**Background**

A firm that rents farm machinery wants a battery quadcopter that sprays fields and orchards with a 50 L load. Hirers carry it on a pickup, fill it at the field's edge and change packs between flights. They land it on rough ground, knock it against gates and often return it unwashed.

**Goals**

- Carry 50 L of water-based spray and deliver at least 20 L/min, with the drop size adjustable in flight.
- Hover for 0.14 h with a full tank, drawing no more than 15.5 kW.
- Reach a thrust of at least 1.5 times the full take-off weight for short gusts and climbs.
- Weigh 51.1 kg ready to fly, with its pack and an empty tank.
- Be folded and unfolded by one person without tools.
- Report the liquid left, hold a flight line to 0.1 m, and see obstacles ahead and all round.
- Drain and rinse without tools. Let a workshop change an arm with hand tools.

**Constraints**

- 400 aircraft a year, at a middle price.
- Ready to fly, within 3.3 m wide, 3.1 m long (over the turning propellers) and 0.95 m high.
- It uses the firm's existing pack: 66.6 V, 30 Ah, 14.6 kg, 288 x 137 x 284 mm over its rims and runners. The pack goes in and out upward by its handle. A spring latch on its front face has a barb 24 mm wide that stands out 5 mm. Its power contacts are in its foot.
- Landing with a full tank at twice the weight, spread over its feet, must leave no damage.
- Each spray head takes a 50 N knock from any side.
- Sun, rain, dust, and constant contact with pesticide and liquid fertiliser.

## Design

**1. Loads first**

The pieces add up to an estimated 59 kg with the pack, so a full aircraft weighs 109 kg, or 1,069 N. Each rotor lifts about 267 N in a full hover. At full speed it gives 446 N, and that sizes the arms.

- Arm root: 446 N x 0.895 m from rotor axis to bolted face = 399 N m.
- Landing at twice the weight: 2 x 1,069 / 4 = 535 N a foot.

**2. Tank in the middle, pack ahead of it**

The liquid is the load that changes, so the tank hangs between the side rails, close to the rotors' centre. The pack drops into a cradle ahead of it. A pack on top of the tank would balance better, but the tank's crest is about 179 mm above the arm plane, and that plane is 605 mm above the floor. With 284 mm of pack the height becomes 1,068 mm, over the limit of 950.

The price is a forward centre of gravity. The pack sits 241 mm ahead of centre and alone moves it 14.6 x 241 / 109 = 32 mm when full and 60 mm when empty. The front rotors work harder.

**3. Arms that fold sideways at two heights**

Arms that fold downward lose at once: the rear ones are 850 mm long and their hinges are only about 600 mm up. These swing in along the body, the rear ones forward. The hinge axes lean 8 degrees, so the front arms rise and the rear ones sink as they fold, and the tubes pass each other into clips at different heights. The front arm goes first.

Each arm is a 50 x 46 mm woven carbon tube, bonded over a 56 mm lap and riveted into a 6061 socket. At the socket's mouth the stress is 446 N x 738 mm / 3,480 mm³ = 95 MPa.

The fold is a fork and knuckle on a 10 mm pin. If the pin took all the bending, its lugs, 63 mm apart, would see 379 N m / 0.063 m = 6.0 kN, or 77 MPa of shear. A hand-turned sleeve, M62 x 3, also wedges tongue and socket together on a 4 degree cone, which removes the play. A lever latch would be quicker than the sleeve's 8.7 turns, but would need adjusting as it wears. A friction washer gives 10 N m, so on level ground a loose arm stays where it is left.

**4. A bolted frame that can be repaired**

Rails and beams are 25.4 x 69.85 x 2 mm box section. A welded frame would have fewer pieces, but one bent corner would scrap it. Here each corner has a block between two plates. The arm's moment becomes 399 / 0.070 = 5.7 kN in each plate, and two 8 mm shoulder screws in reamed holes take it at 57 MPa. Friction isn't relied on.

**5. Rotors**

| Per rotor | Needed | Available |
|---|---|---|
| Torque in a full hover | 15.6 N m | 17 N m rated |
| Torque at 446 N | 27 N m | 31 N m peak |
| Power at 446 N | 6.4 kW | 9 kW |
| Current at 446 N | 170 A in the motor, 125 A from the pack | 200 A controller |

The motors drive the hubs directly, so there is no gearbox to keep clean. Each shaft runs in two 6003 bearings, and a circlip under the lower one takes the lift. The bought folding blades make a 1,400 mm propeller. A 1,180 mm one would save about 0.6 kg, but it would hover on 230 A, and 30 Ah / 230 A = 0.13 h falls short. The larger one cuts the ideal hover power by 16%. Its heavier blades take 0.8% back, and the motors' higher torque costs about 4 A: 230 A x 0.84 x 1.008 + 4 A = 199 A, say 200 A, or 0.15 h.

The controllers are set to stop at 27 N m, which is 446 N, since their peak would lift 31 / 27 x 446 = 512 N, more than the arms are sized for. For folding, the rear blades are parked 2 degrees off their arms, to clear the motor mounts of the folded front arms. The stowed length is about 2.5 m, 0.2 m more than with the smaller propellers; the firm has to be asked whether its pickups take that. Still to be tested: the hover time, and the heat of the front motors, which carry about 16 of their rated 17 N m.

**6. Spray that adjusts its drops**

Fixed nozzles tie drop size to flow. Two spinning discs, 125 mm across, separate them. At 12 L/min a disc turns at 4,150 rpm, and the liquid takes 0.2 kg/s x 27 m/s x 0.0625 m = 0.34 N m, the motor's rated torque. At a trickle it reaches 14,000 rpm. The finest drops are therefore not available at full flow.

Two 12 L/min pumps sit under the tank. Each disc hangs on a stalk beside its rear arm and swings up 48 degrees for folding. Apart from seals, the wetted pieces that the shop makes are HDPE, acetal, PP and anodised aluminium.

The tank stands on four 50 kg load cells, which report what is left. The outlet strainer unscrews by hand from below and is also the drain.

**7. Power and leads**

The pack's socket is rated 300 A, and 600 A for 10 s. A full hover takes 200 A, and four rotors at full thrust take 4 x 125 = 500 A. Two copper bars in a sealed nose box share this out. The spray system has its own 30 A fuse, so a short there leaves the flight controller its supply.

Arm leads run inside the tubes in waves that give slack for the fold, and pass through the middle of the joint in spiral wrap. Spray hoses are 10 mm, in push-fit ports.

**8. Landing gear**

Each side is one bent tube, 28.575 x 1.5 mm, standing on two rubber feet. The tube's worst place is the rear knee: 535 N x 131 mm / 821 mm³ = 85 MPa, without help from the crossbars.

**Making, at 400 a year**

- Box section, bar and tube: sawn, then drilled in jigs.
- Motor mounts, clamps and collars: their own extrusions, sawn and milled. The volume pays for these dies, but not for die castings.
- Hinge bases, sockets, hubs: milled or turned 6061.
- Gussets, cradle, brackets: laser cut, and bent where needed.
- Covers, trays, clips, discs: injection moulded, with draft and rounded inside corners.
- Tank: rotationally moulded HDPE with 3 mm walls. Its neck, outlet and bosses are spin welded.
- Feet and tether: compression-moulded EPDM.
- Bought: tubes, motors, controllers, blades, pumps, valves, sensors, radio, load cells.

**Assembly and service**

1. Bolt up rails, battery carrier, beams, corner blocks and upper plates.
2. Add the skids with the lower plates, then crossbars, clips and load cells.
3. Build the arms and pin them on.
4. Lower in the tank with its pumps and screw it to the cells from below.
5. Fit the nose and tail trays, plug in the leads and seal the box.
6. Hang the spray heads, drop in the pack and set the latch's keeper to it.
7. Fit the covers, then the propellers.

**Check against the brief**

| Target | Verdict |
|---|---|
| 50 L | To be tested; estimated 52 L to the brim |
| 20 L/min | Pumps rated 24 L/min together; flow through the hoses to be tested |
| Adjustable drops | To be tested; coarser at full flow |
| 0.14 h hover | Not shown: by estimate 0.14 h x 200 A = 28 of the pack's 30 Ah. The usable charge has to be measured; if it is less, weight must come off |
| 15.5 kW | Met by estimate, with the spray off: 200 A x 66.6 V = 13.3 kW |
| Thrust 1.5 times weight | Not shown: by estimate 4 x 446 / 1,069 = 1.67, or 1.60 once the front rotors reach their limit, while the pack is at least half full. The firm must confirm that its pack gives 500 A. Below half, to be tested |
| 51.1 kg | Missed: estimated 59 kg, from stock sections and solid machined pieces. The frame, hinges and motor mounts have to be milled lighter, but at about 10 kg together they can't lose the whole 7.9 kg; the buyer has to be asked about the rest |
| 3.3 x 3.1 x 0.95 m | Met: 3.14 x 2.98 x 0.83 m |
| Folding without tools | By hand throughout. With the pack in, the balance on a slope has to be worked out with both front arms folded. Missed with it out: fold one side at a time, or the aircraft may tip back. The rear feet have to move back until it stands safely with both front arms folded. By estimate, about 110 mm would do for a 10 degree slope, but the foot's lever on its leg plate then grows from 128 to 191 mm; the plate, the leg and the knee have to be worked out for that |
| Liquid left, flight line, obstacles | Sensors fitted; accuracy to be tested |
| Draining and rinsing without tools | Missed for the tank by a small puddle ahead of the outlet, so the sump's floor has to slope to it; hoses and pumps have to be flushed by running them |
| Changing an arm with hand tools | Met, but slow: its leads end in the sealed nose box, and the flight controller comes off first |
| Landing at twice the weight | To be tested; 85 MPa in the skid, but its welded leg plate takes 535 N x 128 mm = 68 N m and has to be worked out first. The whole weight on one rear foot gives 171 MPa, about the tube's yield, so rough ground calls for a thicker tube |
| 50 N knock on a spray head | To be tested, for dents where the stalk meets its stops: 50 N at the disc presses there with 50 x 308 / 14 = 1,100 N, and the stalk's 1.5 mm wall must first be checked for that |
| The firm's pack | Fits as drawn: 137 mm between cradle walls 137.7 mm apart; the tolerance of their bends has to be worked out |
| Sun, rain, dust and chemicals | To be tested |
| Middle price | Not costed; quotes are needed before release |

**Open points**

The model that follows doesn't have these yet:

- Rear feet: they hold up release, because someone could be hurt.
- Weight: holds up release until it is found or the buyer has answered.
- Skids, leg plates and stalks: hold up release until their strength is shown.
- Sump: its floor has to slope to the outlet before the tank's mould is made.

design.py (build123d, millimetres) builds the pieces and their assembly, and ends with product, the parts list, where each made piece names the folder of its shop programs. Its other words: bodies: what moves as one, the first standing still; joins: how the copies of a body hold; joints: a tree, each at 0 in the pose drawn; stops: copies that meet at the end of a range; cables: drawn only; order: each copy with the way it comes from, and how far; show: about six seconds of the product at work; slings: cloth or cord fast to two bodies; carries: the load of its use; yearly: how many are made in a year; spec: the ratings, loads, sizes and flows of such a product; drives: what moves each axis; tools: tool points with their payload; balances: it walks, flies, swims or balances; tolerances: datums, sizes and fits that matter, by piece. Part 1 of 4:

FILE: design.py
"""50 L spraying quadcopter with folding arms and two centrifugal atomizers."""
import functools
import itertools
import math
from collections import namedtuple

from build123d import *


# Airframe coordinates: x to the aircraft's left, y to the tail, z = 0 in the plane of the arms.
ARM_HEIGHT, NOSE_DOWN = 605, 2.5
ROTOR_X, ROTOR_Y = 868, 792
FRONT, REAR, LEFT, RIGHT = -1, 1, 1, -1
SIDES, ENDS = (LEFT, RIGHT), (FRONT, REAR)
ARMS = [(LEFT, FRONT), (RIGHT, FRONT), (LEFT, REAR), (RIGHT, REAR)]
ARM_ANGLE = {FRONT: 35.5, REAR: 40}
ARM_LENGTH = {FRONT: 797, REAR: 850}  # hinge pin to rotor axis
FOLD = {FRONT: 122, REAR: 126.5}
HINGE_ROLL = 8  # lifts the front arms and lowers the rear ones as they fold
ROTOR_ANGLE, SPIN = (41, 128, 125, 31), (1, -1, -1, 1)
PROPELLER_D = 1400

# Frame
RAIL_W, RAIL_H, RAIL_WALL, RAIL_R, RAIL_OUT = 25.4, 69.85, 2, 1, 195  # stock box section
RAIL_IN, RAIL_X, RAIL_TOP = RAIL_OUT - RAIL_W, RAIL_OUT - RAIL_W / 2, RAIL_H / 2
RAIL_END = {FRONT: -254, REAR: 168}
BEAM_Y, BEAM_END = {FRONT: -325, REAR: 250}, 134
BOLT_STEPS, FRAME_BOLT_D, FRAME_SLEEVE_D = (13, 33), 6, 10  # fitted frame bolts, from the end of a rail or beam
RIVET_NUTS = {4: (6.1, 7.5), 5: (7.1, 8.5)}  # thread: hole, length as set
BLOCK_W, BLOCK_T, BLOCK_SCREW, SHOULDER_D, SHOULDER_L = 76.2, 25.4, 31, 8, 10  # corner block and its ISO 7379 shoulder screws
GUSSET_T, LEG_PLATE_T = 3.04, 4.76
FIT_POSITION = 0.04  # zone of the shoulder screws' seats and threads
BAR_Y, BAR_T, BAR_H, BAR_SCREW = -166, 9.525, 31.75, 9  # middle bar
CRADLE_Z, CRADLE_T, CRADLE_X, CRADLE_SCREW_X, CRADLE_SCREW_Z = -168, 1.9, 139, {FRONT: (-44, 44), REAR: (-108, -86, 86, 108)}, 18  # battery cradle
GUIDE_Y, GUIDE_H, GUIDE_SCREW, GUIDE_RAMP = -196, 30, 8, 8
CELL_X, CELL_Y, CELL_H, CELL_FOOT, CELL_SCREWS, CELL_LOAD = 184, (-94, 34), 10, 7.5, (-26, -14), 30  # load cells, and where the tank stands on each
BOSS_D, BOSS_FLANGE, BOSS_NOSE = 12, (28, 2), (14, 3)  # threaded bosses in the tank's wall: pilot; flange and nose, across and high
LOOM_Y, LOOM_HOLE = (-102, 108), 38  # the leads pass the tank inside the rails
STAY_X, STAY_Z, MODULE_SCREW = 94.5, 18, 31  # the nose's stays and the flight controller, on the front beam
PLUG_Y = 82
CLIP_REACH, CLIP_W, CLIP_WALL, CLIP_JAW, CLIP_SCREW, CLIP_FOOT, CLIP_CATCH = {FRONT: 342, REAR: 352}, 24, 3, 28.8, (19, 22), 4, 13
CATCH_D, CATCH_H, CATCH_HOLE = 14, 5.4, 4  # rubber catches in the holes of the clips' jaws
BATTERY_X, BATTERY_Y, BATTERY_TOP, SOCKET_Y, SOCKET_SCREW = 140, (-306, -177), 118, -288, 44
BATTERY_LEAD, RUNNER_X, RUNNER_H = 8, {FRONT: 57.5, REAR: 97}, 3.9  # chamfer round its foot, and the runners that guide it
LATCH_W, LATCH_T, LATCH_PIVOT, LATCH_PIN, LATCH_BARB, LATCH_SWING = 24, 8, -90, 5, 5, 2.8  # the sprung lever under its key
KEEPER_SCREW, KEEPER_GAP = 22, 0.8

# Folding joint: x along the arm from the pin's station, y toward the pin.
PIN_Y, PIN_D, BUSH_D, KNUCKLE_R = 32, 10, 12, 14.5  # pin and bushes
BASE_BACK, BASE_STEP, BASE_FRONT, BASE_W, BASE_LOW, BASE_HIGH = -45, -23, 23, 70, 31, 37
FORK, TONGUE_Y, TONGUE_END, WIRE_BORE = 26, -22, 48, 30
BASE_SCREW, KNUCKLE_ROOM, WINDOW, WIRE_SLOT = (17, 24), 16, (-39, 8), (-8, 10)  # window and slot: end, half width
DOWEL_Y, DOWEL_D, DOWEL_L, DOWEL_SLOT = 27, 4, 10, (6, 4.02, 6)  # one dowel centres the base, and one in a slot (long, wide, deep) clocks it
LINING_T, BUSH_FLANGE, THRUST_D, THRUST_L, SPRING_H = 1.5, 1, 14, 12.5, 1.45  # friction pack; its disc spring is 1.9 high when free
KNUCKLE_H = FORK - LINING_T
LOCK_D, LOCK_PITCH, LOCK_THREAD, LOCK_TRAVEL = 62, 3, (80, 94), 26  # M62 x 3
LOCK_CONE, LOCK_TAPER = (24, 49), 4  # the sleeve wedges tongue and socket together
SLEEVE_D, SLEEVE_NECK_D, SLEEVE_END, FLUTES, FLUTE_D, FLUTE_DEPTH = 74, 64, 112, 12, 14.287, 1.2
SOCKET_D, SOCKET_BORE, TUBE_SEAT = 56, 40, 56
GLUE_LINE, GLUE_LAND, RIVET_X, RIVET_HOLE = 0.2, 4, {LEFT: 65, RIGHT: 74}, 4.1  # the tube's root
TUBE_D, TUBE_BORE, TUBE_END = 50, 46, 47

# Motor unit: x along the arm from the rotor axis.
MOUNT_X, MOUNT_W, MOUNT_Z, MOUNT_FLOOR = (-105, 47), 74, (28, 64), 31
BANDS, BAND_W, BAND_SCREW, CLAMP_X, CLAMP_Z, SPLIT = (-41, 33), 18, 31, (-52, 44), (-36, -31), 1
MOTOR_SCREW, ESC_SCREW_X, ESC_SCREW_Y, LEAD_X, LEAD_HOLE = (14, 30.5), (-88, -64), 28, -10, 25
MOTOR_PILOT, MOUNT_PORT = (58, 1.5), (34, 47)  # the stator's spigot, across and high
MOTOR_D, MOTOR_TOP, SHAFT_D, BEARING_Z = 134, 124, 17, (70, 98)
SHAFT_END, CIRCLIP_T, CIRCLIP_W, CIRCLIP_GROOVE = 67.5, 1, 2.3, (16.2, 1.1)  # DIN 471 17 x 1: it passes the rotor's lift to the lower bearing
HUB_W, HUB_T, HUB_POST, POST_R, HUB_SCREW, PIVOT_X, ROOT_D, ROOT_T, WASHER_T = 36, 8, 22, 6, (13, 10), 47, 34, 18, 1
PIVOT_D, WAVE_GAP = 12, 0.8  # a steel sleeve carries each blade; a wave washer under it gives it friction, and its lift bears on the cap
BLADE_Z = MOTOR_TOP + HUB_T + WAVE_GAP + WASHER_T + ROOT_T / 2
HUB_CAP_Z = MOTOR_TOP + HUB_T + ROOT_T + 2 * WASHER_T + WAVE_GAP
# Blade rows: distance from the pivot, leading edge, chord, pitch angle, thickness.
BLADE_ROWS = [(28, 15, 30, 0, 14), (50, 16, 35, 6, 12), (85, 24, 66, 19, 11), (120, 30, 92, 22, 10), (165, 31, 95, 19, 9), (310, 26, 76, 13, 6.5),
              (PROPELLER_D / 2 - PIVOT_X, 16, 40, 7, 3)]
HOLDER_L, HOLDER_BORE, ELBOW_AT, LEAD_ANGLE, DOME_SEAT = 20, 41, 10, 66, 45

# Atomizer: x along the arm, origin at the stalk's pivot.
STALK_AT, STALK_D, STALK_WALL, STALK_Z, STALK_SWING = (-130, 52, -68), 38.1, 1.5, (-192, 14), 48
YOKE_T, YOKE_TOP, YOKE_SCREW, YOKE_STOPS, COLLAR_L, COLLAR_SLIT = 3.42, 30, 16, ((51.8, 10), (-23.1, -14)), 64, 2
GUIDE_D, GUIDE_WALL, GUIDE_SPAN = 19.05, 1.2, (-142, -24)
HEAD_Z, HEAD_THREAD, HEAD_PITCH, SPINNER_Z, FEED_Z, FEED_R, WIRE_Z, SPINNER_SCREW = (-284, -205), 58, 1.5, -246, -259, 18.3, -230, 9.5
SPINNER_D, SPINDLE_D, GALLERY_D, GALLERY_Z, JETS, JET_D = 50, 10, 42, -251, 12, 2.5  # the liquid circles under the motor's seat and cools it
DISC_D, DISC_Z = 125, (-308, -285.5)

# Landing gear
SKID_D, SKID_WALL, SKID_R, FOOT_D, FOOT_L = 28.575, 1.5, 63, 42, 44
LEG_SEAT = {FRONT: (-2, -3), REAR: (-2, 0)}  # on the corner block: outward, toward the pin
KNEE = {FRONT: (244, -442, -424), REAR: (272, 378, -472)}
FOOT_RUN = {FRONT: ((264, -403), (270, -285)), REAR: ((305, 322), (303, 196))}
ARCH = {FRONT: (262, -214, -497), REAR: (287, 128, -519)}
STUB_D, STUB_WALL, STUB_L, STUB_BOLT = 34.925, 3, 72, -48
CROSSBAR_Z, EAR_BOLT, TONGUE_T, BAR_SEAT, BAR_MOUTH, BAR_PIN = {FRONT: -300, REAR: -378}, 28, 4, 50, 94, 72

# Tank: corners of its facets, one edge radius inside the skin, mirrored in x.
TANK_R, TANK_WALL, TANK_PARTING = 6, 3, -4  # wall
TANK_SEAT = RAIL_TOP + CELL_H + BOSS_FLANGE[1]
TANK_BODY = [(132, -152, 70), (132, -152, -345), (112, -152, -366), (147, -135, 70), (147, -135, -345), (127, -135, -372), (150, -4, 73), (150, -4, -350),
             (128, -4, -378), (148, 104, 70), (148, 104, -252), (62, 224, 24), (62, 224, -300), (62, 84, -376)]
TANK_TOP = [(138, -155, TANK_SEAT + TANK_R), (138, -155, 122), (138, -118, 135), (48, -155, 132), (48, -118, 156), (50, -4, 158), (48, 96, 156),
            (197, -95, TANK_SEAT + TANK_R), (197, -95, 122), (199, -4, TANK_SEAT + TANK_R), (199, -4, 123.6), (197, 72, TANK_SEAT + TANK_R), (197, 72, 122),
            (160, 114, TANK_SEAT + TANK_R), (160, 114, 116), (140, 98, 134), (48, 114, 138)]
TANK_PANEL = [(120, -128, -50), (120, -128, -240), (120, -40, -335), (120, -4, -337), (120, 92, -225), (120, 92, -50), (120, -4, -47),
              (156, -92, -84), (156, -92, -240), (157, -40, -292), (157.5, -4, -280), (156, 62, -205), (156, 62, -84), (157.5, -4, -82)]
TANK_CREST = [(-30, -70, 135), (-130, -70, 120), (-28, -4, 133), (-132, -4, 118), (-30, 100, 135), (-130, 100, 120),
              (-48, -30, 172), (-95, -30, 166), (-47, -4, 173), (-96, -4, 167), (-48, 78, 171), (-95, 78, 165)]
TANK_CORBEL = [*((x, y, TANK_SEAT - 6) for x, y in ((131, -151), (147, -135), (150, -4), (148, 104))), *((x, y, TANK_SEAT + 6) for x, y in ((138, -153), (155, -135), (158, -4), (156, 112)))]
TANK_NOTCH = [(54, -175, 96), (54, -175, 175), (41, -122, 175), (45, -163, 96)]  # room for the hand on the battery
TANK_SUMP = [(84, -52, -360), (86, -4, -360), (84, 84, -360), (71, -36, -384), (72, -4, -384), (71, 76, -384)]
TANK_RECESS = [(16, -170, -330), (122, -170, -330), (16, -170, 30), (122, -170, 30), (35, -150, -310), (103, -150, -310), (35, -150, 10), (103, -150, 10)]
TANK_GROOVE = [(176, -42, -70), (176, 16, -70), (176, -42, -256), (176, 16, -256), (166.5, -26, -70), (166.5, 0, -70), (166.5, -26, -240), (166.5, 0, -240)]
TANK_BEADS, TANK_BEAD = (4, -66), [(124, -170, 24), (110, -138, 6)]  # heights, and half the section of the beads that keep the full tank off the frame
OUTLET_Y, OUTLET_Z, OUTLET_D, SPIGOT_D, DRAIN_D = 20, TANK_SUMP[-1][2] - TANK_R, 28, 25, 24
SUMP_BOSSES = [(x, OUTLET_Y + y) for x, y in itertools.product((56, -56), (41, -41))]
LEVEL_AT, LEVEL_GLAND = (-56, -326), (30, 20)
FILLER_AT, FILLER_TILT, NECK_D, NECK_BORE, NECK_H, NECK_PITCH, NECK_THREAD = (103, TANK_PARTING, 152), 13, 170, 146, 51, 3, (40, 48)  # bore and thread
CAP_D, CAP_Z, CAP_LUGS, KNOB_D, KNOB_TOP, TETHER_ANGLE = 176, (21, 56), 10, 56, 69, 25
SEAL_T, CAP_GASKET, PUMP_PLATE_T = 2, (NECK_D - 21, NECK_D - 1.5, 3), 2.28  # the cap's foam gasket is squeezed by a third
PUMP_PLATE_Z = OUTLET_Z - BOSS_FLANGE[1] - BOSS_NOSE[1] - PUMP_PLATE_T
HOSE_D, PORT_D, PORT_L, PORT_BORE = 10, 16, 14, 7.5  # push-fit ports for 10 mm tube, ISO 14743
PUMP_DROP, PUMP_SCREW_X, PUMP_OUTLET_X, METER_Y, METER_SCREW, SPRAY_AT, SPRAY_SCREW = 31, (66, 88), 42, 112, 18, (-96, 104), 22

# Covers: roof rows are y, then the heights at the creases; plans are mirrored in x.
COVER_WALL, COVER_DRAFT, COVER_EAVE = 3, 1.5, 47  # wall
CREASE_R, CORNER_R, EAVE_R = 6, 12, 4
INSIDE_R, ROOT_R = 1.5, 0.8  # inside corners of mouldings: between walls, and at the roots of ribs and bosses
SHUT_OFF, OPEN_X = 3.5, 250  # the edges of the covers' openings lean by this angle, for the mould's halves shut on each other there
NOSE_CREASES = (0, 64, 88, 136, 158, 182, 216)
NOSE_ROWS = [(-510, (27, 28, 36, 32, 26, 22, 0)), (-450, (60, 60, 71, 68, 58, 56, 28)), (-380, (92, 91, 106, 104, 87, 84, 52)),
             (-310, (111, 110, 126, 126, 102, 99, 64)), (-230, (119, 118, 134, 134, 109, 105, 70))]
NOSE_PLAN = [(0, -503), (85, -491), (135, -465), (196, -442), (211, -420), (211, -236), (148, -236), (148, -308), (0, -308)]
NOSE_CHIN, NOSE_SKIRT, NOSE_ARCH_Y, CAMERA_WINDOW = -94, -76, -369, (70, -88, -22)
NOSE_TOWER_Y, NOSE_TOWER_D, NOSE_TOWER_Z, TOWER_SPIGOT = -429, 88, (134, 229), 14
TAIL_CREASES = (0, 96, 126, 172, 216)
TAIL_ROWS = [(116, (132, 131, 120, 121, 92)), (210, (141, 140, 123, 117, 86)), (300, (149, 148, 120, 103, 70)), (400, (128, 126, 96, 72, 44))]
TAIL_PLAN = [(0, 123), (210, 123), (210, 338), (186, 378), (110, 394), (0, 394)]
TAIL_SKIRT, TAIL_ARCH_Y, TAIL_TOWER_AT, TAIL_TOWER_D, TAIL_TOWER_Z = -46, 298, (171, 214), 48, (128, 185)
TRAY_T, TRAY_RIM, TRAY_Z = 3, 9, {FRONT: -80, REAR: -50}
TRAY_PLAN = {FRONT: [(0, -495), (83, -484), (132, -458), (191, -436), (203, -417), (203, -374), (142, -352), (126, -316), (0, -316)],
             REAR: [(0, 239), (78, 239), (96, 272), (160, 276), (203, 302), (203, 336), (182, 372), (109, 387), (0, 387)]}
COVER_POSTS = {FRONT: [(168, -412, 54), (119, -360, 92)], REAR: [(148, 316, 89), (70, 362, 121)]}  # x, y, height of the joint
TRAY_HANGER_X, PAD_H, RIB_H, RIB_END = 48, 10, {FRONT: 20, REAR: 8}, {FRONT: (48, -394), REAR: (148, 316)}
CAMERA_Y, CAMERA_SCREW, APRON_Y = -472, 30, -482
RADAR_FOOT, RADAR_TILT, RADAR_T, RADAR_SCREW, BRACKET_SCREW = -400.5, 14, 3.42, 36, (36, -420)
BOARD_Y, BOARD_H, BOARD_SIZE, BOARD_HOLES, BOARD_T = -426, 14, (124, 56), [(56, 22), (56, -22), (-56, 22), (-56, -22), (0, 0)], 1.6
SOCKETS = {"front left motor": (43, -19), "front right motor": (-43, -19), "rear left motor": (43, 19), "rear right motor": (-43, 19), "Flight controller": (46, 0),
           "Power module": (-46, 0), "radio": (22, -19), "tower radar": (0, -19), "front radar": (0, 19), "tail": (-22, -19), "left cells": (22, 19), "right cells": (-22, 19)}
SOCKET_PINS = {name: 3 if name.endswith("motor") else 4 for name in SOCKETS} | {"Flight controller": 6, "Power module": 6, "radio": 8}
JST_GH, JST_XH, PLUG_ROOM = (1.25, 2.5, 4.15), (2.5, 4.8, 5.7), 0.8  # plug housings: pitch, length beyond the pins, thickness; their room in the lid
LEAD_D = dict.fromkeys(SOCKETS, 4) | {"front radar": 3.5, "tail": 5, "left cells": 2.5, "right cells": 2.5, "converter": 3.5}
BUS_Y, BUS_SIZE, BUS_T, BUS_SCREW, BUS_H = (-360, -384), (158, 15.875), 4.8, 74, 24  # plus and minus
ARM_TAP, ARM_PLUG, ARM_PLUG_REACH = {FRONT: 53, REAR: 30}, (14, 40), 11.5  # the arms' plugs on the bars: across and high
CONVERTER_TAP, FUSE = -16, (11, 28)
FUSE_TAPS = {"Converter fuse": CONVERTER_TAP, "Spray fuse": -CONVERTER_TAP}
LUG_REACH, LUG_W, LUG_T, LUG_H, FEED_X, FEED_BOLT, FEED_T, FEED_H, FEED_D = 9, 8.5, 1.2, 12, 9, -4, 2, 16, 10  # lugs of the converter's and the battery's leads
BOX_X, BOX_Y, BOX_TOP, BOX_WALL, BOX_SCREWS = 81, (-456.5, -350), -33, 2.4, (72, (-372, -440))  # sealed box round bars and board
MAT_T, MAT_GAP, LID_T, LID_SKIRT, LID_R = 3, 2, 2.5, 8, 1.2  # its foam mat, free and squeezed, and its lid
MAT_GRIP, MAT_SLIT = 0.4, 1.6  # the mat's holes are this much smaller than what they grip, and its slits this wide
MODULE_AT = {"Radio": (FRONT, 132, -411), "Power module": (FRONT, -132, -411), "Positioning receiver": (REAR, 0, 312)}
WHIP_AT = {FRONT: (186, -390), REAR: (150, 352)}  # the radio's antennas, under the covers either side of the tank

PITCH = {3: 0.5, 4: 0.7, 5: 0.8, 6: 1, 8: 1.25, 10: 1.5, 12: 1.5, DRAIN_D: 1.5}
X, Y, Z = Vector(1, 0, 0), Vector(0, 1, 0), Vector(0, 0, 1)
ALONG_X, ALONG_Y = Plane.YZ, Plane((0, 0, 0), X, -Y)  # sketches in (y, z) rising along x, and in (x, z) rising along -y
CUT, KEEP = Mode.SUBTRACT, Mode.INTERSECT
Bore = namedtuple("Bore", "at along d depth kind lead", defaults=("drill", 0))  # kind: drill, tap, ream or flat; lead: the chamfer at its mouth
Flange = namedtuple("Flange", "start end angle outline holes", defaults=((),))
Sheet = namedtuple("Sheet", "t r outline holes flanges", defaults=((), ()))


# ---------------------------------------------------------------- features

def polar(r, degrees):
    return r * math.cos(math.radians(degrees)), r * math.sin(math.radians(degrees))


def pairs(u, v):
    """Four places, mirrored both ways."""
    return [(i * u, j * v) for i in (1, -1) for j in (1, -1)]


def mirrored(half):
    """A whole outline from its half at positive x."""
    return [*half, *((-p[0], *p[1:]) for p in reversed(half) if p[0])]


def corners(u0, u1, v0, v1, r=0):
    return [(u0, v0, r), (u1, v0, r), (u1, v1, r), (u0, v1, r)]


def slot(mouth, end, half, r=7):
    """A milled slot along u, open at its mouth."""
    return [(mouth, -half), (end, -half, r), (end, half, r), (mouth, half)]


def outline(points, plane=Plane.XY):
    """A sketch through corners (u, v) or (u, v, radius)."""
    with BuildSketch(plane) as sketch:
        Polygon(*(p[:2] for p in points), align=None)
        for u, v, r in (p for p in points if len(p) > 2 and p[2]):
            fillet(sketch.vertices().sort_by_distance((u, v, 0))[0], r)
    return sketch.sketch


def prism(points, w0, w1, plane=Plane.XY, mode=Mode.ADD):
    extrude(outline(points, plane.offset(w0)), w1 - w0, dir=plane.z_dir, mode=mode)


def inset(points, by):
    """An anticlockwise outline moved inward; its corner radii follow."""
    out = []
    for a, b, c in zip([points[-1], *points], points, [*points[1:], points[0]]):
        m, n = (Z.cross(Vector(*q[:2]) - Vector(*p[:2])).normalized() for p, q in ((a, b), (b, c)))
        moved = Vector(*b[:2]) + (m + n) * (by / (1 + m.dot(n)))
        out.append((moved.X, moved.Y, *(r and r - math.copysign(1, m.cross(n).Z) * by for r in b[2:])))
    return out


def drafted(points, w0, w1, draft, plane=Plane.XY, mode=Mode.ADD):
    """A prism that narrows from w0 to w1."""
    far = inset(points, abs(w1 - w0) * math.tan(math.radians(draft)))
    if any(len(p) > 2 for p in points):
        loft([outline(points, plane.offset(w0)), outline(far, plane.offset(w1))], ruled=True, mode=mode)
    else:
        near, far = ([plane.from_local_coords((*p, w)) for p in ring] for ring, w in ((points, w0), (far, w1)))
        sides = [[near[k - 1], near[k], far[k], far[k - 1]] for k in range(len(near))]
        add(Solid(Shell([Face(Wire.make_polygon(ring)) for ring in (near, far, *sides)])).fix(), mode=mode)


def rod(d, w0, w1, spots=((0, 0),), plane=Plane.XY, mode=Mode.ADD, draft=0):
    """Round bosses or holes; with draft they narrow from w0 to w1."""
    way, high = plane.z_dir * math.copysign(1, w1 - w0), abs(w1 - w0)
    seats = [Plane(plane.from_local_coords((*spot, w0)), plane.x_dir, way) for spot in spots]
    far = d / 2 - high * math.tan(math.radians(draft))
    add([Solid.make_cone(d / 2, far, high, seat) if draft else Solid.make_cylinder(d / 2, high, seat) for seat in seats], mode=mode)


def turned(profile, plane=Plane.XY, mode=Mode.ADD):
    """A profile of (radius, height) revolved about the plane's normal."""
    revolve(outline(profile, Plane(plane.origin, plane.x_dir, -plane.y_dir)), Axis(plane.origin, plane.z_dir), mode=mode)


def edges_on(part, w, plane=Plane.XY):
    """The edges that the last feature left at a height over a plane."""
    new = set(part.edges(Select.LAST))
    return [edge for edge in part.edges() if edge in new and all(abs(plane.to_local_coords(edge @ t).Z - w) < 1e-3 for t in (0, 0.5, 1))]


def blend(part, radius, feature, *sizes, mode=Mode.ADD, **words):
    """One feature, with a radius where it meets the part."""
    with BuildPart() as one:
        feature(*sizes, **words)
    before = part.part
    add(one.part, mode=mode)
    fillet(new_edges(before, one.part, combined=part.part).sort_by(SortBy.LENGTH), radius)


def around(count, feature, *sizes, first=0, mode=Mode.ADD):
    """One feature, repeated evenly about z."""
    with BuildPart() as one:
        feature(*sizes)
    with PolarLocations(0, count, first):
        add(one.part, mode=mode)


def drill(bores):
    holes = [Solid.make_cylinder(b.d / 2, b.depth, Plane(b.at, z_dir=b.along)) for b in bores]
    cores = [Solid.make_cylinder(round(b.d - PITCH[b.d], 1) / 2, b.depth + 3 * PITCH[b.d], Plane(b.at, z_dir=b.along)) for b in bores if b.kind == "tap"]
    leads = [Solid.make_cone(b.d / 2 + b.lead, b.d / 2 - b.lead, 2 * b.lead, Plane(b.at, z_dir=b.along)) for b in bores if b.lead]
    add(holes + cores + leads, mode=CUT)


def flange_plane(sheet, flange):
    along = (Vector(*flange.end) - Vector(*flange.start)).normalized()
    axis = Axis(Vector(*flange.start) + Z * (sheet.t + sheet.r), along)
    seat = Vector(*flange.start) - axis.position
    return axis, Plane(axis.position + seat.rotate(Axis((0, 0, 0), along), flange.angle), along, Z.rotate(Axis((0, 0, 0), along), flange.angle))


def folded(sheet):
    """A sheet part: a base with flanges that bend up on the left of their edges. Holes are (u, v, d) or outlines."""
    with BuildPart() as part:
        faces = [(Plane.XY, sheet.outline, sheet.holes)]
        for flange in sheet.flanges:
            axis, plane = flange_plane(sheet, flange)
            length = math.dist(flange.start, flange.end)
            edge = Plane(flange.start, axis.direction, axis.direction.cross(Z))
            revolve(outline(corners(0, length, 0, sheet.t), edge), axis, flange.angle)
            faces.append((plane, flange.outline, flange.holes))
        for plane, points, holes in faces:
            prism(points, 0, sheet.t, plane)
            for hole in holes:
                if isinstance(hole, list):
                    prism(hole, 0, sheet.t, plane, CUT)
                else:
                    rod(hole[2], 0, sheet.t, [hole[:2]], plane, CUT)
    return part.part


def faceted(points):
    """The convex body that has these corners."""
    facets = {}
    for a, b, c in itertools.combinations(points, 3):
        normal = [(b[i] - a[i]) * (c[j] - a[j]) - (b[j] - a[j]) * (c[i] - a[i]) for i, j in ((1, 2), (2, 0), (0, 1))]
        heights = [sum((p[i] - a[i]) * normal[i] for i in range(3)) for p in points]
        if math.hypot(*normal) > 1e-6 and (min(heights) > -1e-4 or max(heights) < 1e-4):
            facets[tuple(k for k, h in enumerate(heights) if abs(h) < 1e-4)] = normal
    points, faces = [Vector(p) for p in points], []
    for members, normal in facets.items():
        plane = Plane(sum((points[k] for k in members), Vector()) / len(members), z_dir=normal)
        turn = lambda p: math.atan2((p - plane.origin).dot(plane.y_dir), (p - plane.origin).dot(plane.x_dir))
        faces.append(Face(Wire.make_polygon(sorted((points[k] for k in members), key=turn))))
    return Solid(Shell(faces)).fix()


# ---------------------------------------------------------------- places on the airframe

def seat(at, up, x=None):
    return Location(Plane(origin=at, x_dir=x, z_dir=up))


def spot(place, *at):
    return (place * Pos(*at)).position


def way(place, direction):
    return spot(place, *direction) - place.position


AIRFRAME = Location((0, 0, ARM_HEIGHT), (NOSE_DOWN, 0, 0))
FLIP = {LEFT: Rot(0, 0, 0), RIGHT: Rot(0, 180, 0)}
FILLER = Pos(*FILLER_AT) * Rot(0, FILLER_TILT, 0)


def rotor_place(side, end):
    u, v = polar(1, ARM_ANGLE[end])
    return seat((side * ROTOR_X, end * ROTOR_Y, 0), Z, (side * u, end * v, 0))


def corner_place(side, end):
    """Middle of the face that carries the hinge base."""
    return rotor_place(side, end) * Pos(BASE_BACK - ARM_LENGTH[end], 0, 0)


def hinge_place(side, end):
    return rotor_place(side, end) * Pos(-ARM_LENGTH[end], 0, 0) * Rot(side * HINGE_ROLL + (180 if side == end else 0), 0, 0)


def corner_point(end, outward, across):
    """A point in plan at the left corner; across runs toward the hinge pin."""
    p = spot(corner_place(LEFT, end), outward, -end * across, 0)
    return p.X, p.Y


def stowed(end):
    """Where the left arm's tube lies in its clip."""
    return spot(hinge_place(LEFT, end) * Pos(0, PIN_Y, 0) * Rot(0, 0, FOLD[end]), CLIP_REACH[end], -PIN_Y, 0)


CLIP_Y = {end: round(stowed(end).Y) for end in ENDS}
CLIP_CENTRE = (round(stowed(FRONT).X - RAIL_OUT, 1), round((stowed(FRONT).Z - stowed(REAR).Z) / 2))


# ---------------------------------------------------------------- frame

def frame_bolts(end):
    return [*((RAIL_X, RAIL_END[end] - end * step) for step in BOLT_STEPS), *((BEAM_END - step, BEAM_Y[end]) for step in BOLT_STEPS)]


def block_screws(end):
    return [corner_point(end, -BLOCK_T / 2, k * BLOCK_SCREW) for k in (1, -1)]


def nut_hole(at, along, d):
    return Bore(at, along, RIVET_NUTS[d][0], 2 * RAIL_WALL)


# One rail serves both sides and one beam both ends; the holes that stay empty drain them.
RAIL_BORES = [*(Bore((0, y, RAIL_TOP), -Z, FRAME_SLEEVE_D, RAIL_H, "ream") for end in ENDS for _, y in frame_bolts(end)[:2]),
              *(nut_hole((CELL_X - RAIL_X, y + dy, k * RAIL_TOP), -Z * k, 4) for y in CELL_Y for dy in CELL_SCREWS for k in (1, -1)),
              *(Bore((CELL_X - RAIL_X, y + CELL_LOAD, RAIL_TOP), -Z, 11, RAIL_H) for y in CELL_Y),  # the tank's screws go up through these
              *(Bore((-RAIL_W / 2, y, 0), X, LOOM_HOLE, 2 * RAIL_WALL, "flat") for y in LOOM_Y),
              nut_hole((0, PLUG_Y, -RAIL_TOP), Z, 4),
              *(nut_hole((RAIL_W / 2, y + dy, dz), -X, 5) for y in CLIP_Y.values() for dy, dz in pairs(*CLIP_SCREW)),
              *(Bore((RAIL_W / 2, BAR_Y, k * BAR_SCREW), -X, d, depth) for k in (1, -1) for d, depth in ((5.5, RAIL_W), (8.2, 2 * RAIL_WALL))),
              *(nut_hole((-RAIL_W / 2, GUIDE_Y, k * GUIDE_SCREW), X, 4) for k in (1, -1))]
BEAM_FACE_X = [k * x for x in (MODULE_SCREW, STAY_X) for k in SIDES]
BEAM_BORES = [*(Bore((k * (BEAM_END - step), 0, RAIL_TOP), -Z, FRAME_SLEEVE_D, RAIL_H, "ream") for k in SIDES for step in BOLT_STEPS),
              *(nut_hole((k * TRAY_HANGER_X, 0, -RAIL_TOP), Z, 5) for k in SIDES),
              *(nut_hole((k * KEEPER_SCREW, 0, RAIL_TOP), -Z, 5) for k in SIDES),
              *(nut_hole((x, -RAIL_W / 2, STAY_Z), Y, 4) for x in BEAM_FACE_X),
              *(nut_hole((x, RAIL_W / 2, CRADLE_SCREW_Z), -Y, 5) for x in CRADLE_SCREW_X[FRONT])]


def box_section(w0, w1, plane):
    prism(corners(-RAIL_W / 2, RAIL_W / 2, -RAIL_TOP, RAIL_TOP, RAIL_R), w0, w1, plane)
    prism(inset(corners(-RAIL_W / 2, RAIL_W / 2, -RAIL_TOP, RAIL_TOP), RAIL_WALL), w0, w1, plane, CUT)


def make_side_rail():
    with BuildPart() as part:
        box_section(-RAIL_END[REAR], -RAIL_END[FRONT], ALONG_Y)
        drill(RAIL_BORES)
    return part.part


def make_cross_beam():
    with BuildPart() as part:
        box_section(-BEAM_END, BEAM_END, ALONG_X)
        drill(BEAM_BORES)
    return part.part


BAR_BORES = [*(Bore((k * RAIL_IN, 0, j * BAR_SCREW), -X * k, 5, 16, "tap") for k in SIDES for j in (1, -1)),
             *(Bore((x, -BAR_T / 2, -BAR_SCREW), Y, 5, BAR_T + 2, "tap") for x in CRADLE_SCREW_X[REAR])]


def make_middle_bar():
    with BuildPart() as part:
        Box(2 * RAIL_IN, BAR_T, BAR_H)
        drill(BAR_BORES)
    return part.part


def spacer(d, bore, length):
    with BuildPart() as part:
        turned(corners(bore / 2, d / 2, -length, 0))
    return part.part


def make_crush_sleeve():
    return spacer(8, 5.3, RAIL_W - RAIL_WALL)


def make_frame_sleeve():
    r, bore = FRAME_SLEEVE_D / 2 + 0.02, FRAME_BOLT_D / 2 + 0.02
    with BuildPart() as part:
        turned([(bore, -RAIL_H), (r - 0.5, -RAIL_H), (r, 0.8 - RAIL_H), (r, 0), (bore + 0.5, 0), (bore, -0.5)])
    return part.part


def fitted_screw(shank, grip, d, length, head):
    """A socket screw whose ground shank, 0.02 under size, fills a reamed hole."""
    r, (across, high) = shank / 2 - 0.01, head
    with BuildPart() as part:
        turned([(0, -length), (0.38 * d, -length), (d / 2, 0.12 * d - length), (d / 2, -grip - 1), (0.4 * d, -grip - 0.4), (0.4 * d, -grip), (r - 0.3, -grip), (r, 0.3 - grip), (r, 0),
                (across / 2, 0), (across / 2, high - 0.5), (across / 2 - 0.5, high), (0, high)])
        prism([polar(0.35 * shank, 60 * k) for k in range(6)], high - 0.45 * shank, high, mode=CUT)
    return part.part


# Shank, its length, thread, whole length, head.
FITTED = {"Frame bolt": (FRAME_BOLT_D, 76.5, 6, 88, (10, 6)), "Gusset screw": (SHOULDER_D, SHOULDER_L, 6, SHOULDER_L + 11, (13, 5.5)), "Hinge pin": (PIN_D, 74, 10, 90, (18, 2.5))}


def make_frame_bolt():
    return fitted_screw(*FITTED["Frame bolt"])


def make_gusset_screw():
    return fitted_screw(*FITTED["Gusset screw"])


def wall_grommet(bore, hole, wall):
    """It is pushed in up to its flange, and a bead springs out behind the wall."""
    r = hole / 2 + 0.35
    with BuildPart() as part:
        turned([(bore / 2, -wall - 1.5), (r - 0.6, -wall - 1.5), (r + 0.4, -wall - 0.1), (r, -wall - 0.1), (r, 0), (r + 2.5, 0), (r + 2, 1.5), (bore / 2, 1.5)])
    return part.part


def make_rail_grommet():
    return wall_grommet(LOOM_HOLE - 4, LOOM_HOLE, RAIL_WALL)


def rivet_nut(d):
    """Flush and knurled; the bulge that forms behind the wall is left off"""
    hole, length = RIVET_NUTS[d]
    return spacer(hole + 0.06, d, length)


def make_m4_rivet_nut():
    return rivet_nut(4)


def make_m5_rivet_nut():
    return rivet_nut(5)


# Turned back to front, the corner block's slanted bolt pattern suits the other side.
BLOCK_BORES = [*(Bore(spot(Rot(HINGE_ROLL, 0, 0), BLOCK_T / 2, y, z), -X, 6.6, BLOCK_T) for y, z in pairs(*BASE_SCREW)),
               *(Bore(spot(Rot(HINGE_ROLL, 0, 0), BLOCK_T / 2, k * DOWEL_Y, 0), -X, DOWEL_D, BLOCK_T, "ream") for k in (1, -1)),
               *(Bore((0, y, z), -Z * math.copysign(1, z), *size) for y, z in pairs(BLOCK_SCREW, RAIL_TOP) for size in ((6, 20, "tap"), (SHOULDER_D, SHOULDER_L - GUSSET_T + 0.8, "ream", 0.3))),
               Bore((BLOCK_T / 2, 0, 0), -X, 38, BLOCK_T, "flat")]


def make_corner_block():
    with BuildPart() as part:
        Box(BLOCK_T, BLOCK_W, RAIL_H)
        drill(BLOCK_BORES)
    return part.part


def gusset(end, leg):
    """The plate that ties rail, beam and corner block; the lower one has a lobe for the leg and its weld."""
    rail_y, beam_x, beam_y = RAIL_END[end] - end * 43, BEAM_END - 43, BEAM_Y[end]
    lobe = [(*corner_point(end, 21.5, LEG_SEAT[end][1] + k * 17), 9) for k in (1, -1)] if leg else []
    points = [(RAIL_IN, rail_y, 4), (RAIL_OUT, rail_y, 4), (RAIL_OUT, RAIL_END[end], 8), (*corner_point(end, 0, BLOCK_W / 2 + 1), 3), *lobe,
              (*corner_point(end, 0, -BLOCK_W / 2 - 1), 3), (BEAM_END, beam_y + end * RAIL_W / 2, 3), (beam_x, beam_y + end * RAIL_W / 2, 4),
              (beam_x, beam_y - end * RAIL_W / 2, 4), (BEAM_END - 8, beam_y - end * RAIL_W / 2, 8), (RAIL_IN, RAIL_END[end] + end * 2, 8)]
    return Sheet(LEG_PLATE_T if leg else GUSSET_T, 0, points, [(*corner_point(end, *LEG_SEAT[end]), 8)] if leg else [])


def gusset_bores(end, leg):
    """Reamed to close positions."""
    t = gusset(end, leg).t
    return [Bore((x, y, t), -Z, d, t, "ream") for spots, d in ((frame_bolts, FRAME_BOLT_D), (block_screws, SHOULDER_D)) for x, y in spots(end)]


def corner_plate(end, leg):
    with BuildPart() as part:
        add(folded(gusset(end, leg)))
        drill(gusset_bores(end, leg))
    return part.part


def make_front_gusset():
    return corner_plate(FRONT, False)


def make_rear_gusset():
    return corner_plate(REAR, False)


def make_front_leg_plate():
    return corner_plate(FRONT, True)


def make_rear_leg_plate():
    return corner_plate(REAR, True)


def cradle():
    """A tray that hangs by a wall from the front beam and by two straps from the middle bar"""
    r, bend = 2, 2 + CRADLE_T
    front, rear, rise = BEAM_Y[FRONT] + RAIL_W / 2 + bend, BAR_Y - BAR_T / 2 - bend, -CRADLE_Z - bend
    wall = lambda w, h: [(0, 0), (w, 0), (w, h, 12), (0, h, 12)]
    narrow, wide, strap, side = 62, 120, 46, (front + 21, rear - 15)
    straps = [(0, 0), (2 * wide, 0), (2 * wide, rise + 2, 12), (2 * wide - strap, rise + 2, 12), (2 * wide - strap, 30, 12), (strap, 30, 12), (strap, rise + 2, 12), (0, rise + 2, 12)]
    notch = LATCH_W / 2 + 4  # the latch's barb passes here
    front_wall = [(narrow + x, *rest) for x, *rest in mirrored([(narrow, 0), (narrow, rise + 30, 4), (notch, rise + 30, 4), (notch, rise - 60, 12)])]
    apron = narrow + 3
    return Sheet(CRADLE_T, r, mirrored([(narrow, front), (narrow, front + 5), (apron, front + 5), (apron, front), (wide, front), (CRADLE_X, side[0]), (CRADLE_X, side[1]), (wide, rear)]),
                 [*((k * SOCKET_SCREW, SOCKET_Y, 4.5) for k in SIDES), corners(-105, 105, -264, -200, 15)],
                 [Flange((narrow, front), (-narrow, front), 90, front_wall,
                         [*((narrow + x, rise + CRADLE_SCREW_Z, 5.5) for x in CRADLE_SCREW_X[FRONT]), corners(narrow - 32, narrow + 32, 9, 31, 8)]),
                  Flange((-wide, rear), (wide, rear), 90, straps, [(wide + x, rise - BAR_SCREW, 5.5) for x in CRADLE_SCREW_X[REAR]]),
                  Flange((CRADLE_X, side[1]), (CRADLE_X, side[0]), 90, wall(side[1] - side[0], 90)),
                  Flange((-CRADLE_X, side[0]), (-CRADLE_X, side[1]), 90, wall(side[1] - side[0], 90)),
                  *(Flange((a, front), (b, front), 90, wall(wide - apron, 80)) for a, b in ((wide, apron), (-apron, -wide)))])


def make_battery_cradle():
    return folded(cradle())


KEEPER_SPOTS = [(k * KEEPER_SCREW, BEAM_Y[FRONT]) for k in SIDES]
KEEPER = Sheet(GUSSET_T, 0, corners(-KEEPER_SCREW - 10, KEEPER_SCREW + 10, BEAM_Y[FRONT] - 11, BATTERY_Y[0] - KEEPER_GAP, 4), [(*at, 5.5) for at in KEEPER_SPOTS])


def make_latch_keeper():
    """The barb of the battery's latch springs under its rear edge"""
    return folded(KEEPER)


GUIDE_SIZE, GUIDE_R, GUIDE_SINK = (28.575, 19.05), 3, 12
GUIDE_BORES = [bore for k in (1, -1) for bore in (Bore((-GUIDE_SIZE[0], 0, k * GUIDE_SCREW), X, 8, GUIDE_SINK, "flat"), Bore((-GUIDE_SIZE[0], 0, k * GUIDE_SCREW), X, 4.5, GUIDE_SIZE[0]))]


def make_battery_guide():
    with BuildPart() as part:
        prism(corners(-GUIDE_SIZE[0], 0, -GUIDE_SIZE[1] / 2, GUIDE_SIZE[1] / 2, GUIDE_R), -GUIDE_H / 2, GUIDE_H / 2)
        prism([(-GUIDE_SIZE[0], 0), (GUIDE_RAMP - GUIDE_SIZE[0], GUIDE_H / 2), (-GUIDE_SIZE[0], GUIDE_H / 2)], -GUIDE_SIZE[1], GUIDE_SIZE[1], ALONG_Y, CUT)
        drill(GUIDE_BORES)
    return part.part


CLIP_OUT, CLIP_WEB, CLIP_POCKET_R = CLIP_JAW + 11, 2.4, 1.2
CLIP_BORES = [*(Bore((CLIP_FOOT, y, z), -X, 5.5, CLIP_FOOT) for y, z in pairs(*CLIP_SCREW)),
              *(Bore((CLIP_CENTRE[0] + CLIP_CATCH, 0, CLIP_CENTRE[1] + k * CLIP_OUT), -Z * k, CATCH_HOLE, CLIP_OUT - CLIP_JAW + 1) for k in (1, -1))]


def make_arm_clip(holes=True):
    x, z = CLIP_CENTRE
    back, jaw, tip = x - CLIP_JAW, CLIP_OUT, x + 26
    body = [(2, -31), (30, -27, 20), (x - 12, z - jaw, 20), (tip, z - jaw, 3), (tip, z + jaw, 3), (x - 30, z + jaw, 20), (26, 34, 20), (2, 31)]
    mouth = [(back, z - CLIP_JAW, 23), (tip + 5, z - CLIP_JAW), (tip + 5, z + CLIP_JAW), (back, z + CLIP_JAW, 23)]
    ribs = [*(corners(u, u + CLIP_WEB, -40, z + jaw) for u in (31, 52, 76)), [(0, -1.2), (back, z - 16.2), (back, z - 13.8), (0, 1.2)]]
    with BuildPart() as part:
        drafted(body, 0, CLIP_W / 2, 1, ALONG_Y)
        drafted(inset(mouth, -0.2), CLIP_W / 2 + 0.1, 0, 1, ALONG_Y, CUT)
        drafted(corners(0, CLIP_FOOT, -31, 31), 0, 26, 0.6, ALONG_Y)
        fillet(part.edges().sort_by_distance((CLIP_FOOT, -CLIP_W / 2, 0))[0], ROOT_R)
        with BuildSketch(ALONG_Y.offset(CLIP_W / 2)):  # cored from both sides, leaving a rim, a web and ribs
            add(outline(inset([(*p[:2], *(r for r in p[2:] if r > CLIP_WALL)) for p in body], CLIP_WALL)))
            add([outline(points) for points in (inset(mouth, -CLIP_WALL), *ribs)], mode=CUT)
            offset(amount=-CLIP_POCKET_R)
            offset(amount=CLIP_POCKET_R)
        extrude(amount=CLIP_WEB / 2 - CLIP_W / 2, taper=1, mode=CUT)
        fillet(edges_on(part, CLIP_WEB / 2, ALONG_Y), ROOT_R)
        mirror(about=Plane.XZ)
        if holes:
            drill(CLIP_BORES)
    return part.part


def make_clip_catch():
    r, stem = CATCH_D / 2, CATCH_HOLE / 2 + 0.2
    with BuildPart() as part:
        turned([(0, -CATCH_H), (r - 1, -CATCH_H, 2), (r, 0), (stem, 0), (stem, CLIP_WALL + 0.3), (stem + 0.4, CLIP_WALL + 0.3), (stem - 0.6, CLIP_WALL + 2), (0, CLIP_WALL + 2)])
    return part.part


# ---------------------------------------------------------------- folding joint

def lock_cone(x):
    """Radius and station of a point on the lock's cone."""
    return LOCK_D / 2 + 0.2 + (LOCK_CONE[1] - x) * math.tan(math.radians(LOCK_TAPER)), x


BASE_BORES = [*(Bore((BASE_BACK, y, z), X, 6, 16, "tap") for y, z in pairs(*BASE_SCREW)), Bore((BASE_BACK, DOWEL_Y, 0), X, DOWEL_D, 7, "ream", 0.3)]
LUG_BORES = {k: Bore((0, PIN_Y, k * BASE_HIGH), -Z * k, d, BASE_HIGH - FORK, "ream", 0.5) for k, d in ((1, PIN_D), (-1, THRUST_D))}
WIRE_MOUTH = Bore((0, 0, 0), -X, WIRE_BORE, -BASE_BACK, "flat", 1.5)
TONGUE_PROFILE = [(lock_cone(TONGUE_END)[0] - 0.8, TONGUE_END), lock_cone(TONGUE_END - 1), lock_cone(BASE_FRONT)]

def make_hinge_base(holes=True):
    half, lug = BASE_W / 2, PIN_Y + KNUCKLE_R + 0.5
    with BuildPart() as part:
        prism([(BASE_STEP, -half), (BASE_FRONT, -half), (BASE_FRONT, half), (10, lug, 12), (-10, lug, 12), (BASE_STEP + 3.5, half, 7), (BASE_STEP, half)], -BASE_HIGH, BASE_HIGH)
        prism([(-half, -BASE_HIGH, 12), (lug + 1, -BASE_HIGH), (lug + 1, BASE_HIGH), (-half, BASE_HIGH, 12)], BASE_STEP, BASE_FRONT, ALONG_X, KEEP)
        prism(corners(-half, half, -BASE_LOW, BASE_LOW, 10), BASE_BACK, BASE_STEP, ALONG_X)
        turned([(0, BASE_FRONT), (0, TONGUE_END), *TONGUE_PROFILE], ALONG_X)
        prism(slot(lug + 1, TONGUE_Y, FORK), 0, TONGUE_END, ALONG_X, CUT)  # fork
        for k in (1, -1):
            prism(corners(-half, half, k * 18, k * half), BASE_FRONT, TONGUE_END, ALONG_X, CUT)  # the tongue's edges
            prism([(BASE_FRONT - 2, k * FORK), (BASE_FRONT, k * FORK), (BASE_FRONT, k * (FORK + 1))], -lug - 1, -KNUCKLE_ROOM, ALONG_Y, CUT)  # lead-in
        prism(slot(1, BASE_STEP, FORK), -lug - 1, -KNUCKLE_ROOM, ALONG_Y, CUT)  # room for the knuckle
        prism(slot(1, *WINDOW), -half, -WINDOW[1], ALONG_Y, CUT)  # hose window
        prism(slot(BASE_BACK - 1, *WIRE_SLOT), -BASE_HIGH, BASE_HIGH, mode=CUT)  # the wires rise here
        with BuildSketch(ALONG_X.offset(BASE_BACK)):
            with Locations((-DOWEL_Y, 0)):
                SlotOverall(*DOWEL_SLOT[:2])
        extrude(amount=DOWEL_SLOT[2], mode=CUT)
        drill([WIRE_MOUTH])
        if holes:
            drill([*BASE_BORES, *LUG_BORES.values(), *(bore._replace(d=bore.d - 0.2, depth=bore.depth + 1.5) for bore in BASE_BORES if bore.kind == "ream")])
    return part.part


SOCKET_BORES = [Bore((0, PIN_Y, KNUCKLE_H), -Z, BUSH_D, 2 * KNUCKLE_H, "ream")]
SOCKET_PROFILE = [(SOCKET_D / 2 - 0.8, SLEEVE_END), (SOCKET_D / 2, SLEEVE_END - 2), (SOCKET_D / 2, LOCK_THREAD[1]), (LOCK_D / 2 - 2, LOCK_THREAD[1]), (LOCK_D / 2, LOCK_THREAD[1] - 2),
                  (LOCK_D / 2, LOCK_CONE[1] + 2), lock_cone(LOCK_CONE[1] + 1), lock_cone(LOCK_CONE[0])]
SOCKET_RELIEF = (LOCK_D - 4.4, LOCK_CONE[1], LOCK_THREAD[0])  # the sleeve's stop screw runs here
SOCKET_INSIDE = [(TUBE_D / 2 + 0.55, SLEEVE_END), (TUBE_D / 2 + 0.05, SLEEVE_END - 0.5), (TUBE_D / 2 + 0.05, TUBE_SEAT), (SOCKET_BORE / 2, TUBE_SEAT), (SOCKET_BORE / 2, -KNUCKLE_R + 4)]
GLUE_ROOM = (TUBE_D + 2 * GLUE_LINE, TUBE_SEAT + GLUE_LAND, SLEEVE_END - GLUE_LAND)
# Two rivets clock the tube; they lie level, where the lift doesn't strain it.
# One pair of holes meets the tube's in a left arm, the other in a right arm; the epoxy is injected through the pair that stays free.
RIVET_SINK = 1.7
RIVET_BORES = {side: [Bore((RIVET_X[side], *polar(k * SOCKET_RELIEF[0] / 2, -side * HINGE_ROLL)), Vector(0, *polar(-k, -side * HINGE_ROLL)), RIVET_HOLE, 6, "drill", RIVET_SINK) for k in (1, -1)] for side in SIDES}


def make_arm_socket(holes=True):
    flat, heel, shoulder = TONGUE_Y + 0.02, Vector(BASE_FRONT - 5, PIN_Y + 1), LOCK_CONE[0]
    reach = heel - Y * PIN_Y
    toe = Y * PIN_Y + Vector(*polar(KNUCKLE_R, X.get_angle(reach) + math.degrees(math.acos(KNUCKLE_R / reach.length))))
    with BuildPart() as part:
        prism([(0.2, flat), (shoulder, flat), (shoulder, heel.Y), (heel.X, heel.Y, 7), (toe.X, toe.Y), (0.2, PIN_Y)], -KNUCKLE_H, KNUCKLE_H)
        prism([(flat, -KNUCKLE_H, 8), (50, -KNUCKLE_H), (50, KNUCKLE_H), (flat, KNUCKLE_H, 8)], 0, shoulder, ALONG_X, KEEP)
        rod(2 * KNUCKLE_R, -KNUCKLE_H, KNUCKLE_H, [(0, PIN_Y)])
        rod(14, -KNUCKLE_H, KNUCKLE_H, [(0, PIN_Y - KNUCKLE_R - 7)], mode=CUT)  # relief for the cutter
        turned([(0, shoulder), (0, SLEEVE_END), *SOCKET_PROFILE], ALONG_X)
        turned([lock_cone(BASE_FRONT), (LOCK_D, BASE_FRONT), (LOCK_D, shoulder), lock_cone(shoulder)], ALONG_X, CUT)  # the sleeve seats on the cone, not on the knuckle
        turned(corners(SOCKET_RELIEF[0] / 2, LOCK_D, *SOCKET_RELIEF[1:]), ALONG_X, CUT)
        turned([(0, SLEEVE_END), *SOCKET_INSIDE, (0, SOCKET_INSIDE[-1][1])], ALONG_X, CUT)
        rod(*GLUE_ROOM, plane=ALONG_X, mode=CUT)
        prism(corners(0, SOCKET_RELIEF[1] + 1, -LOCK_D, flat), -LOCK_D, LOCK_D, mode=CUT)  # lies on the tongue
        if holes:
            drill(SOCKET_BORES + RIVET_BORES[LEFT] + RIVET_BORES[RIGHT])
    return part.part


def make_tube_rivet():
    """As set, it fills its hole; the bulb inside the tube is left off"""
    r = RIVET_HOLE / 2 + 0.02
    with BuildPart() as part:
        turned([(0, -10), (r - 0.3, -10), (r, -9.5), (r, -RIVET_SINK + 0.02), (r + RIVET_SINK - 0.32, -0.3), (1, -0.3), (1, -2), (0, -2)])
    return part.part


SLEEVE_CONE = (79, 101)
SLEEVE_PROFILE = [(SLEEVE_NECK_D / 2 - 0.8, SLEEVE_END), (SLEEVE_NECK_D / 2, SLEEVE_END - 0.8), (SLEEVE_NECK_D / 2, SLEEVE_CONE[1]), (SLEEVE_D / 2, SLEEVE_CONE[0]), (SLEEVE_D / 2, LOCK_CONE[0])]
SLEEVE_THREAD = (58, 91)
SLEEVE_RELIEF = (LOCK_D + 0.6, SLEEVE_THREAD[1], LOCK_THREAD[1] + 2)
SLEEVE_INSIDE = [(lock_cone(LOCK_CONE[0])[0] + 0.6, LOCK_CONE[0]), lock_cone(LOCK_CONE[0] + 1), lock_cone(LOCK_CONE[1]), (lock_cone(LOCK_CONE[1])[0], SLEEVE_THREAD[0]), (LOCK_D / 2, SLEEVE_THREAD[0]),
                 (LOCK_D / 2, SLEEVE_RELIEF[2]), (SOCKET_D / 2 + 0.15, SLEEVE_RELIEF[2]), (SOCKET_D / 2 + 0.15, SLEEVE_END)]
SLEEVE_GROOVE = (SOCKET_D + 3.5, 103, 105.7)  # its greased O-ring drags on the socket for the last two turns, so that the sleeve can't shake loose
FLUTE_SPOTS = [polar(SLEEVE_D / 2 + FLUTE_D / 2 - FLUTE_DEPTH, 360 * (k + 0.5) / FLUTES) for k in range(FLUTES)]
SLEEVE_STOP = Bore((SLEEVE_D / 2, 0, LOCK_THREAD[0] - LOCK_TRAVEL - 2), -X, 4, 8, "tap")  # underneath


def make_lock_sleeve():
    with BuildPart() as part:
        turned([*SLEEVE_PROFILE, *SLEEVE_INSIDE])
        rod(*SLEEVE_RELIEF, mode=CUT)
        rod(*SLEEVE_GROOVE, mode=CUT)
        rod(FLUTE_D, LOCK_CONE[0], SLEEVE_END, FLUTE_SPOTS, mode=CUT)
        drill([SLEEVE_STOP])
    return part.part


def make_hinge_pin():
    return fitted_screw(*FITTED["Hinge pin"])


def make_hinge_bush():
    with BuildPart() as part:
        turned([(PIN_D / 2 + 0.02, -16), (BUSH_D / 2 - 0.3, -16), (BUSH_D / 2 + 0.025, -15.2), (BUSH_D / 2 + 0.025, 0), (9, 0), (9, BUSH_FLANGE), (PIN_D / 2 + 0.02, BUSH_FLANGE)])
    return part.part


def make_friction_washer():
    return spacer(2 * KNUCKLE_R, 18.2, LINING_T)


def make_thrust_sleeve():
    """It slides in one lug, and presses the knuckle and its friction washer against the other: 2200 N, 10 N m."""
    return spacer(THRUST_D - 0.03, PIN_D + 0.02, THRUST_L)


def make_disc_spring():
    """As fitted."""
    r, bore, t = 11.5, PIN_D / 2 + 0.1, 1.25
    with BuildPart() as part:
        turned([(bore, 0), (bore + 1.5, 0), (r, SPRING_H - t), (r, SPRING_H), (r - 1.5, SPRING_H), (bore, t)])
    return part.part


def make_pin_nut():
    with BuildPart() as part:
        turned([(0, 0), (11.5, 0), (11.5, 1.5), (7, 3), (7, 8), (6.4, 11), (0, 11)])
        prism([polar(15 / math.sqrt(3), 60 * k) for k in range(6)], 0, 8)
        rod(PIN_D, 0, 11, mode=CUT)
    return part.part


def arm_tube(end):
    with BuildPart() as part:
        turned(corners(TUBE_BORE / 2, TUBE_D / 2, TUBE_SEAT - ARM_LENGTH[end], TUBE_END), ALONG_X)
        rod(LEAD_HOLE + 1.5, 0, TUBE_D, [(LEAD_X, 0)], mode=CUT)  # the leads rise to the controller
        rod(5.2, -TUBE_D, 0, [(BANDS[0], 0)], mode=CUT)
        rod(RIVET_HOLE, -TUBE_D, TUBE_D, [(x - ARM_LENGTH[end], 0) for x in RIVET_X.values()], ALONG_Y, CUT)
    return part.part


def make_front_arm_tube():
    return arm_tube(FRONT)


def make_rear_arm_tube():
    return arm_tube(REAR)


# ---------------------------------------------------------------- motor unit and propeller

BAND_SPOTS = [(x, k * BAND_SCREW) for x in BANDS for k in (1, -1)]
ESC_SPOTS = [(x, k * ESC_SCREW_Y) for x in ESC_SCREW_X for k in (1, -1)]
MOUNT_POCKET = [(-101, -33.5, 7), (-25, -33.5, 7), (-25, -24, 2), (24, -24, 2), (24, -33.5, 7), (43, -33.5, 7), (43, 33.5, 7), (24, 33.5, 7), (24, 24, 2), (-25, 24, 2), (-25, 33.5, 7), (-101, 33.5, 7)]
MOUNT_BORES = [*(Bore((x, y, SPLIT), Z, 5, 16, "tap") for x, y in BAND_SPOTS), *(Bore((x, y, MOUNT_Z[0]), Z, 5.5, MOUNT_Z[1] - MOUNT_Z[0]) for x, y in pairs(*MOTOR_SCREW)),
               *(Bore((x, y, MOUNT_Z[0]), Z, 4.5, MOUNT_FLOOR - MOUNT_Z[0]) for x, y in ESC_SPOTS), Bore((LEAD_X, 0, MOUNT_Z[0]), Z, LEAD_HOLE, MOUNT_FLOOR - MOUNT_Z[0])]
PILOT_FLOOR = MOUNT_Z[1] - MOTOR_PILOT[1] - 0.3
MOUNT_PORTS = [Bore((MOUNT_PORT[0], k * MOUNT_W / 2, MOUNT_PORT[1]), -Y * k, 8, 6, "drill", 2) for k in (1, -1)]  # they air the controller's pocket
CLAMP_BORES = [*(Bore((x, y, CLAMP_Z[0]), Z, 5.5, -CLAMP_Z[0] - SPLIT) for x, y in BAND_SPOTS), Bore((BANDS[0], 0, CLAMP_Z[0]), Z, 5, 13, "tap"),
               *(Bore((x, y, CLAMP_Z[0]), Z, 6, CLAMP_Z[1] - CLAMP_Z[0]) for x, y in pairs(*MOTOR_SCREW))]  # a key reaches the motor's screws through these


def make_motor_mount(holes=True):
    with BuildPart() as part:
        prism(corners(*MOUNT_X, -MOUNT_W / 2, MOUNT_W / 2), *MOUNT_Z)
        for x in BANDS:
            prism(corners(x - BAND_W / 2, x + BAND_W / 2, -MOUNT_W / 2, MOUNT_W / 2), SPLIT, MOUNT_Z[0])
        rod(TUBE_D, *MOUNT_X, plane=ALONG_X, mode=CUT)
        prism(MOUNT_POCKET, MOUNT_FLOOR, MOUNT_Z[1], mode=CUT)
        if holes:
            rod(MOTOR_PILOT[0], PILOT_FLOOR, MOUNT_Z[1], mode=CUT)
            drill(MOUNT_BORES + MOUNT_PORTS)
    return part.part


def make_mount_clamp(holes=True):
    with BuildPart() as part:
        prism(corners(*CLAMP_X, -MOUNT_W / 2, MOUNT_W / 2), *CLAMP_Z)
        for x in BANDS:
            prism(corners(x - BAND_W / 2, x + BAND_W / 2, -MOUNT_W / 2, MOUNT_W / 2), CLAMP_Z[1], -SPLIT)
        rod(TUBE_D, *CLAMP_X, plane=ALONG_X, mode=CUT)
        if holes:
            drill(CLAMP_BORES)
    return part.part


def make_lead_grommet():
    r, floor = LEAD_HOLE / 2 + 0.3, MOUNT_Z[0]
    with BuildPart() as part:
        turned([(10.5, 19), (r, 19), (r, floor - 1.5), (r + 2, floor - 1.5), (r + 2, floor), (r, floor), (r, MOUNT_FLOOR), (10.5, MOUNT_FLOOR)])
    return part.part


ESC_BORES = [Bore((x, y, MOUNT_FLOOR), Z, 4, 8, "tap") for x, y in ESC_SPOTS]


def make_speed_controller():
    with BuildPart() as part:
        prism(corners(-100, -26, -32.5, 32.5, 7), MOUNT_FLOOR, 62)
        prism(corners(-30, 6, -23, 23, 3), MOUNT_FLOOR, 62)
        prism(corners(-100, -71, -32.5, 32.5, 7), 62, 78)
        for x in (-94, -86, -78):
            prism(corners(x - 2, x + 2, -26, 26), 70, 78, mode=CUT)  # cooling fins
        drill(ESC_BORES)
    return part.part


STATOR_BORES = [Bore((x, y, MOUNT_Z[1]), Z, 5, 11, "tap") for x, y in pairs(*MOTOR_SCREW)]
BELL_BORES = [Bore((x, y, MOTOR_TOP), -Z, 5, 12, "tap") for x, y in pairs(*HUB_SCREW)]
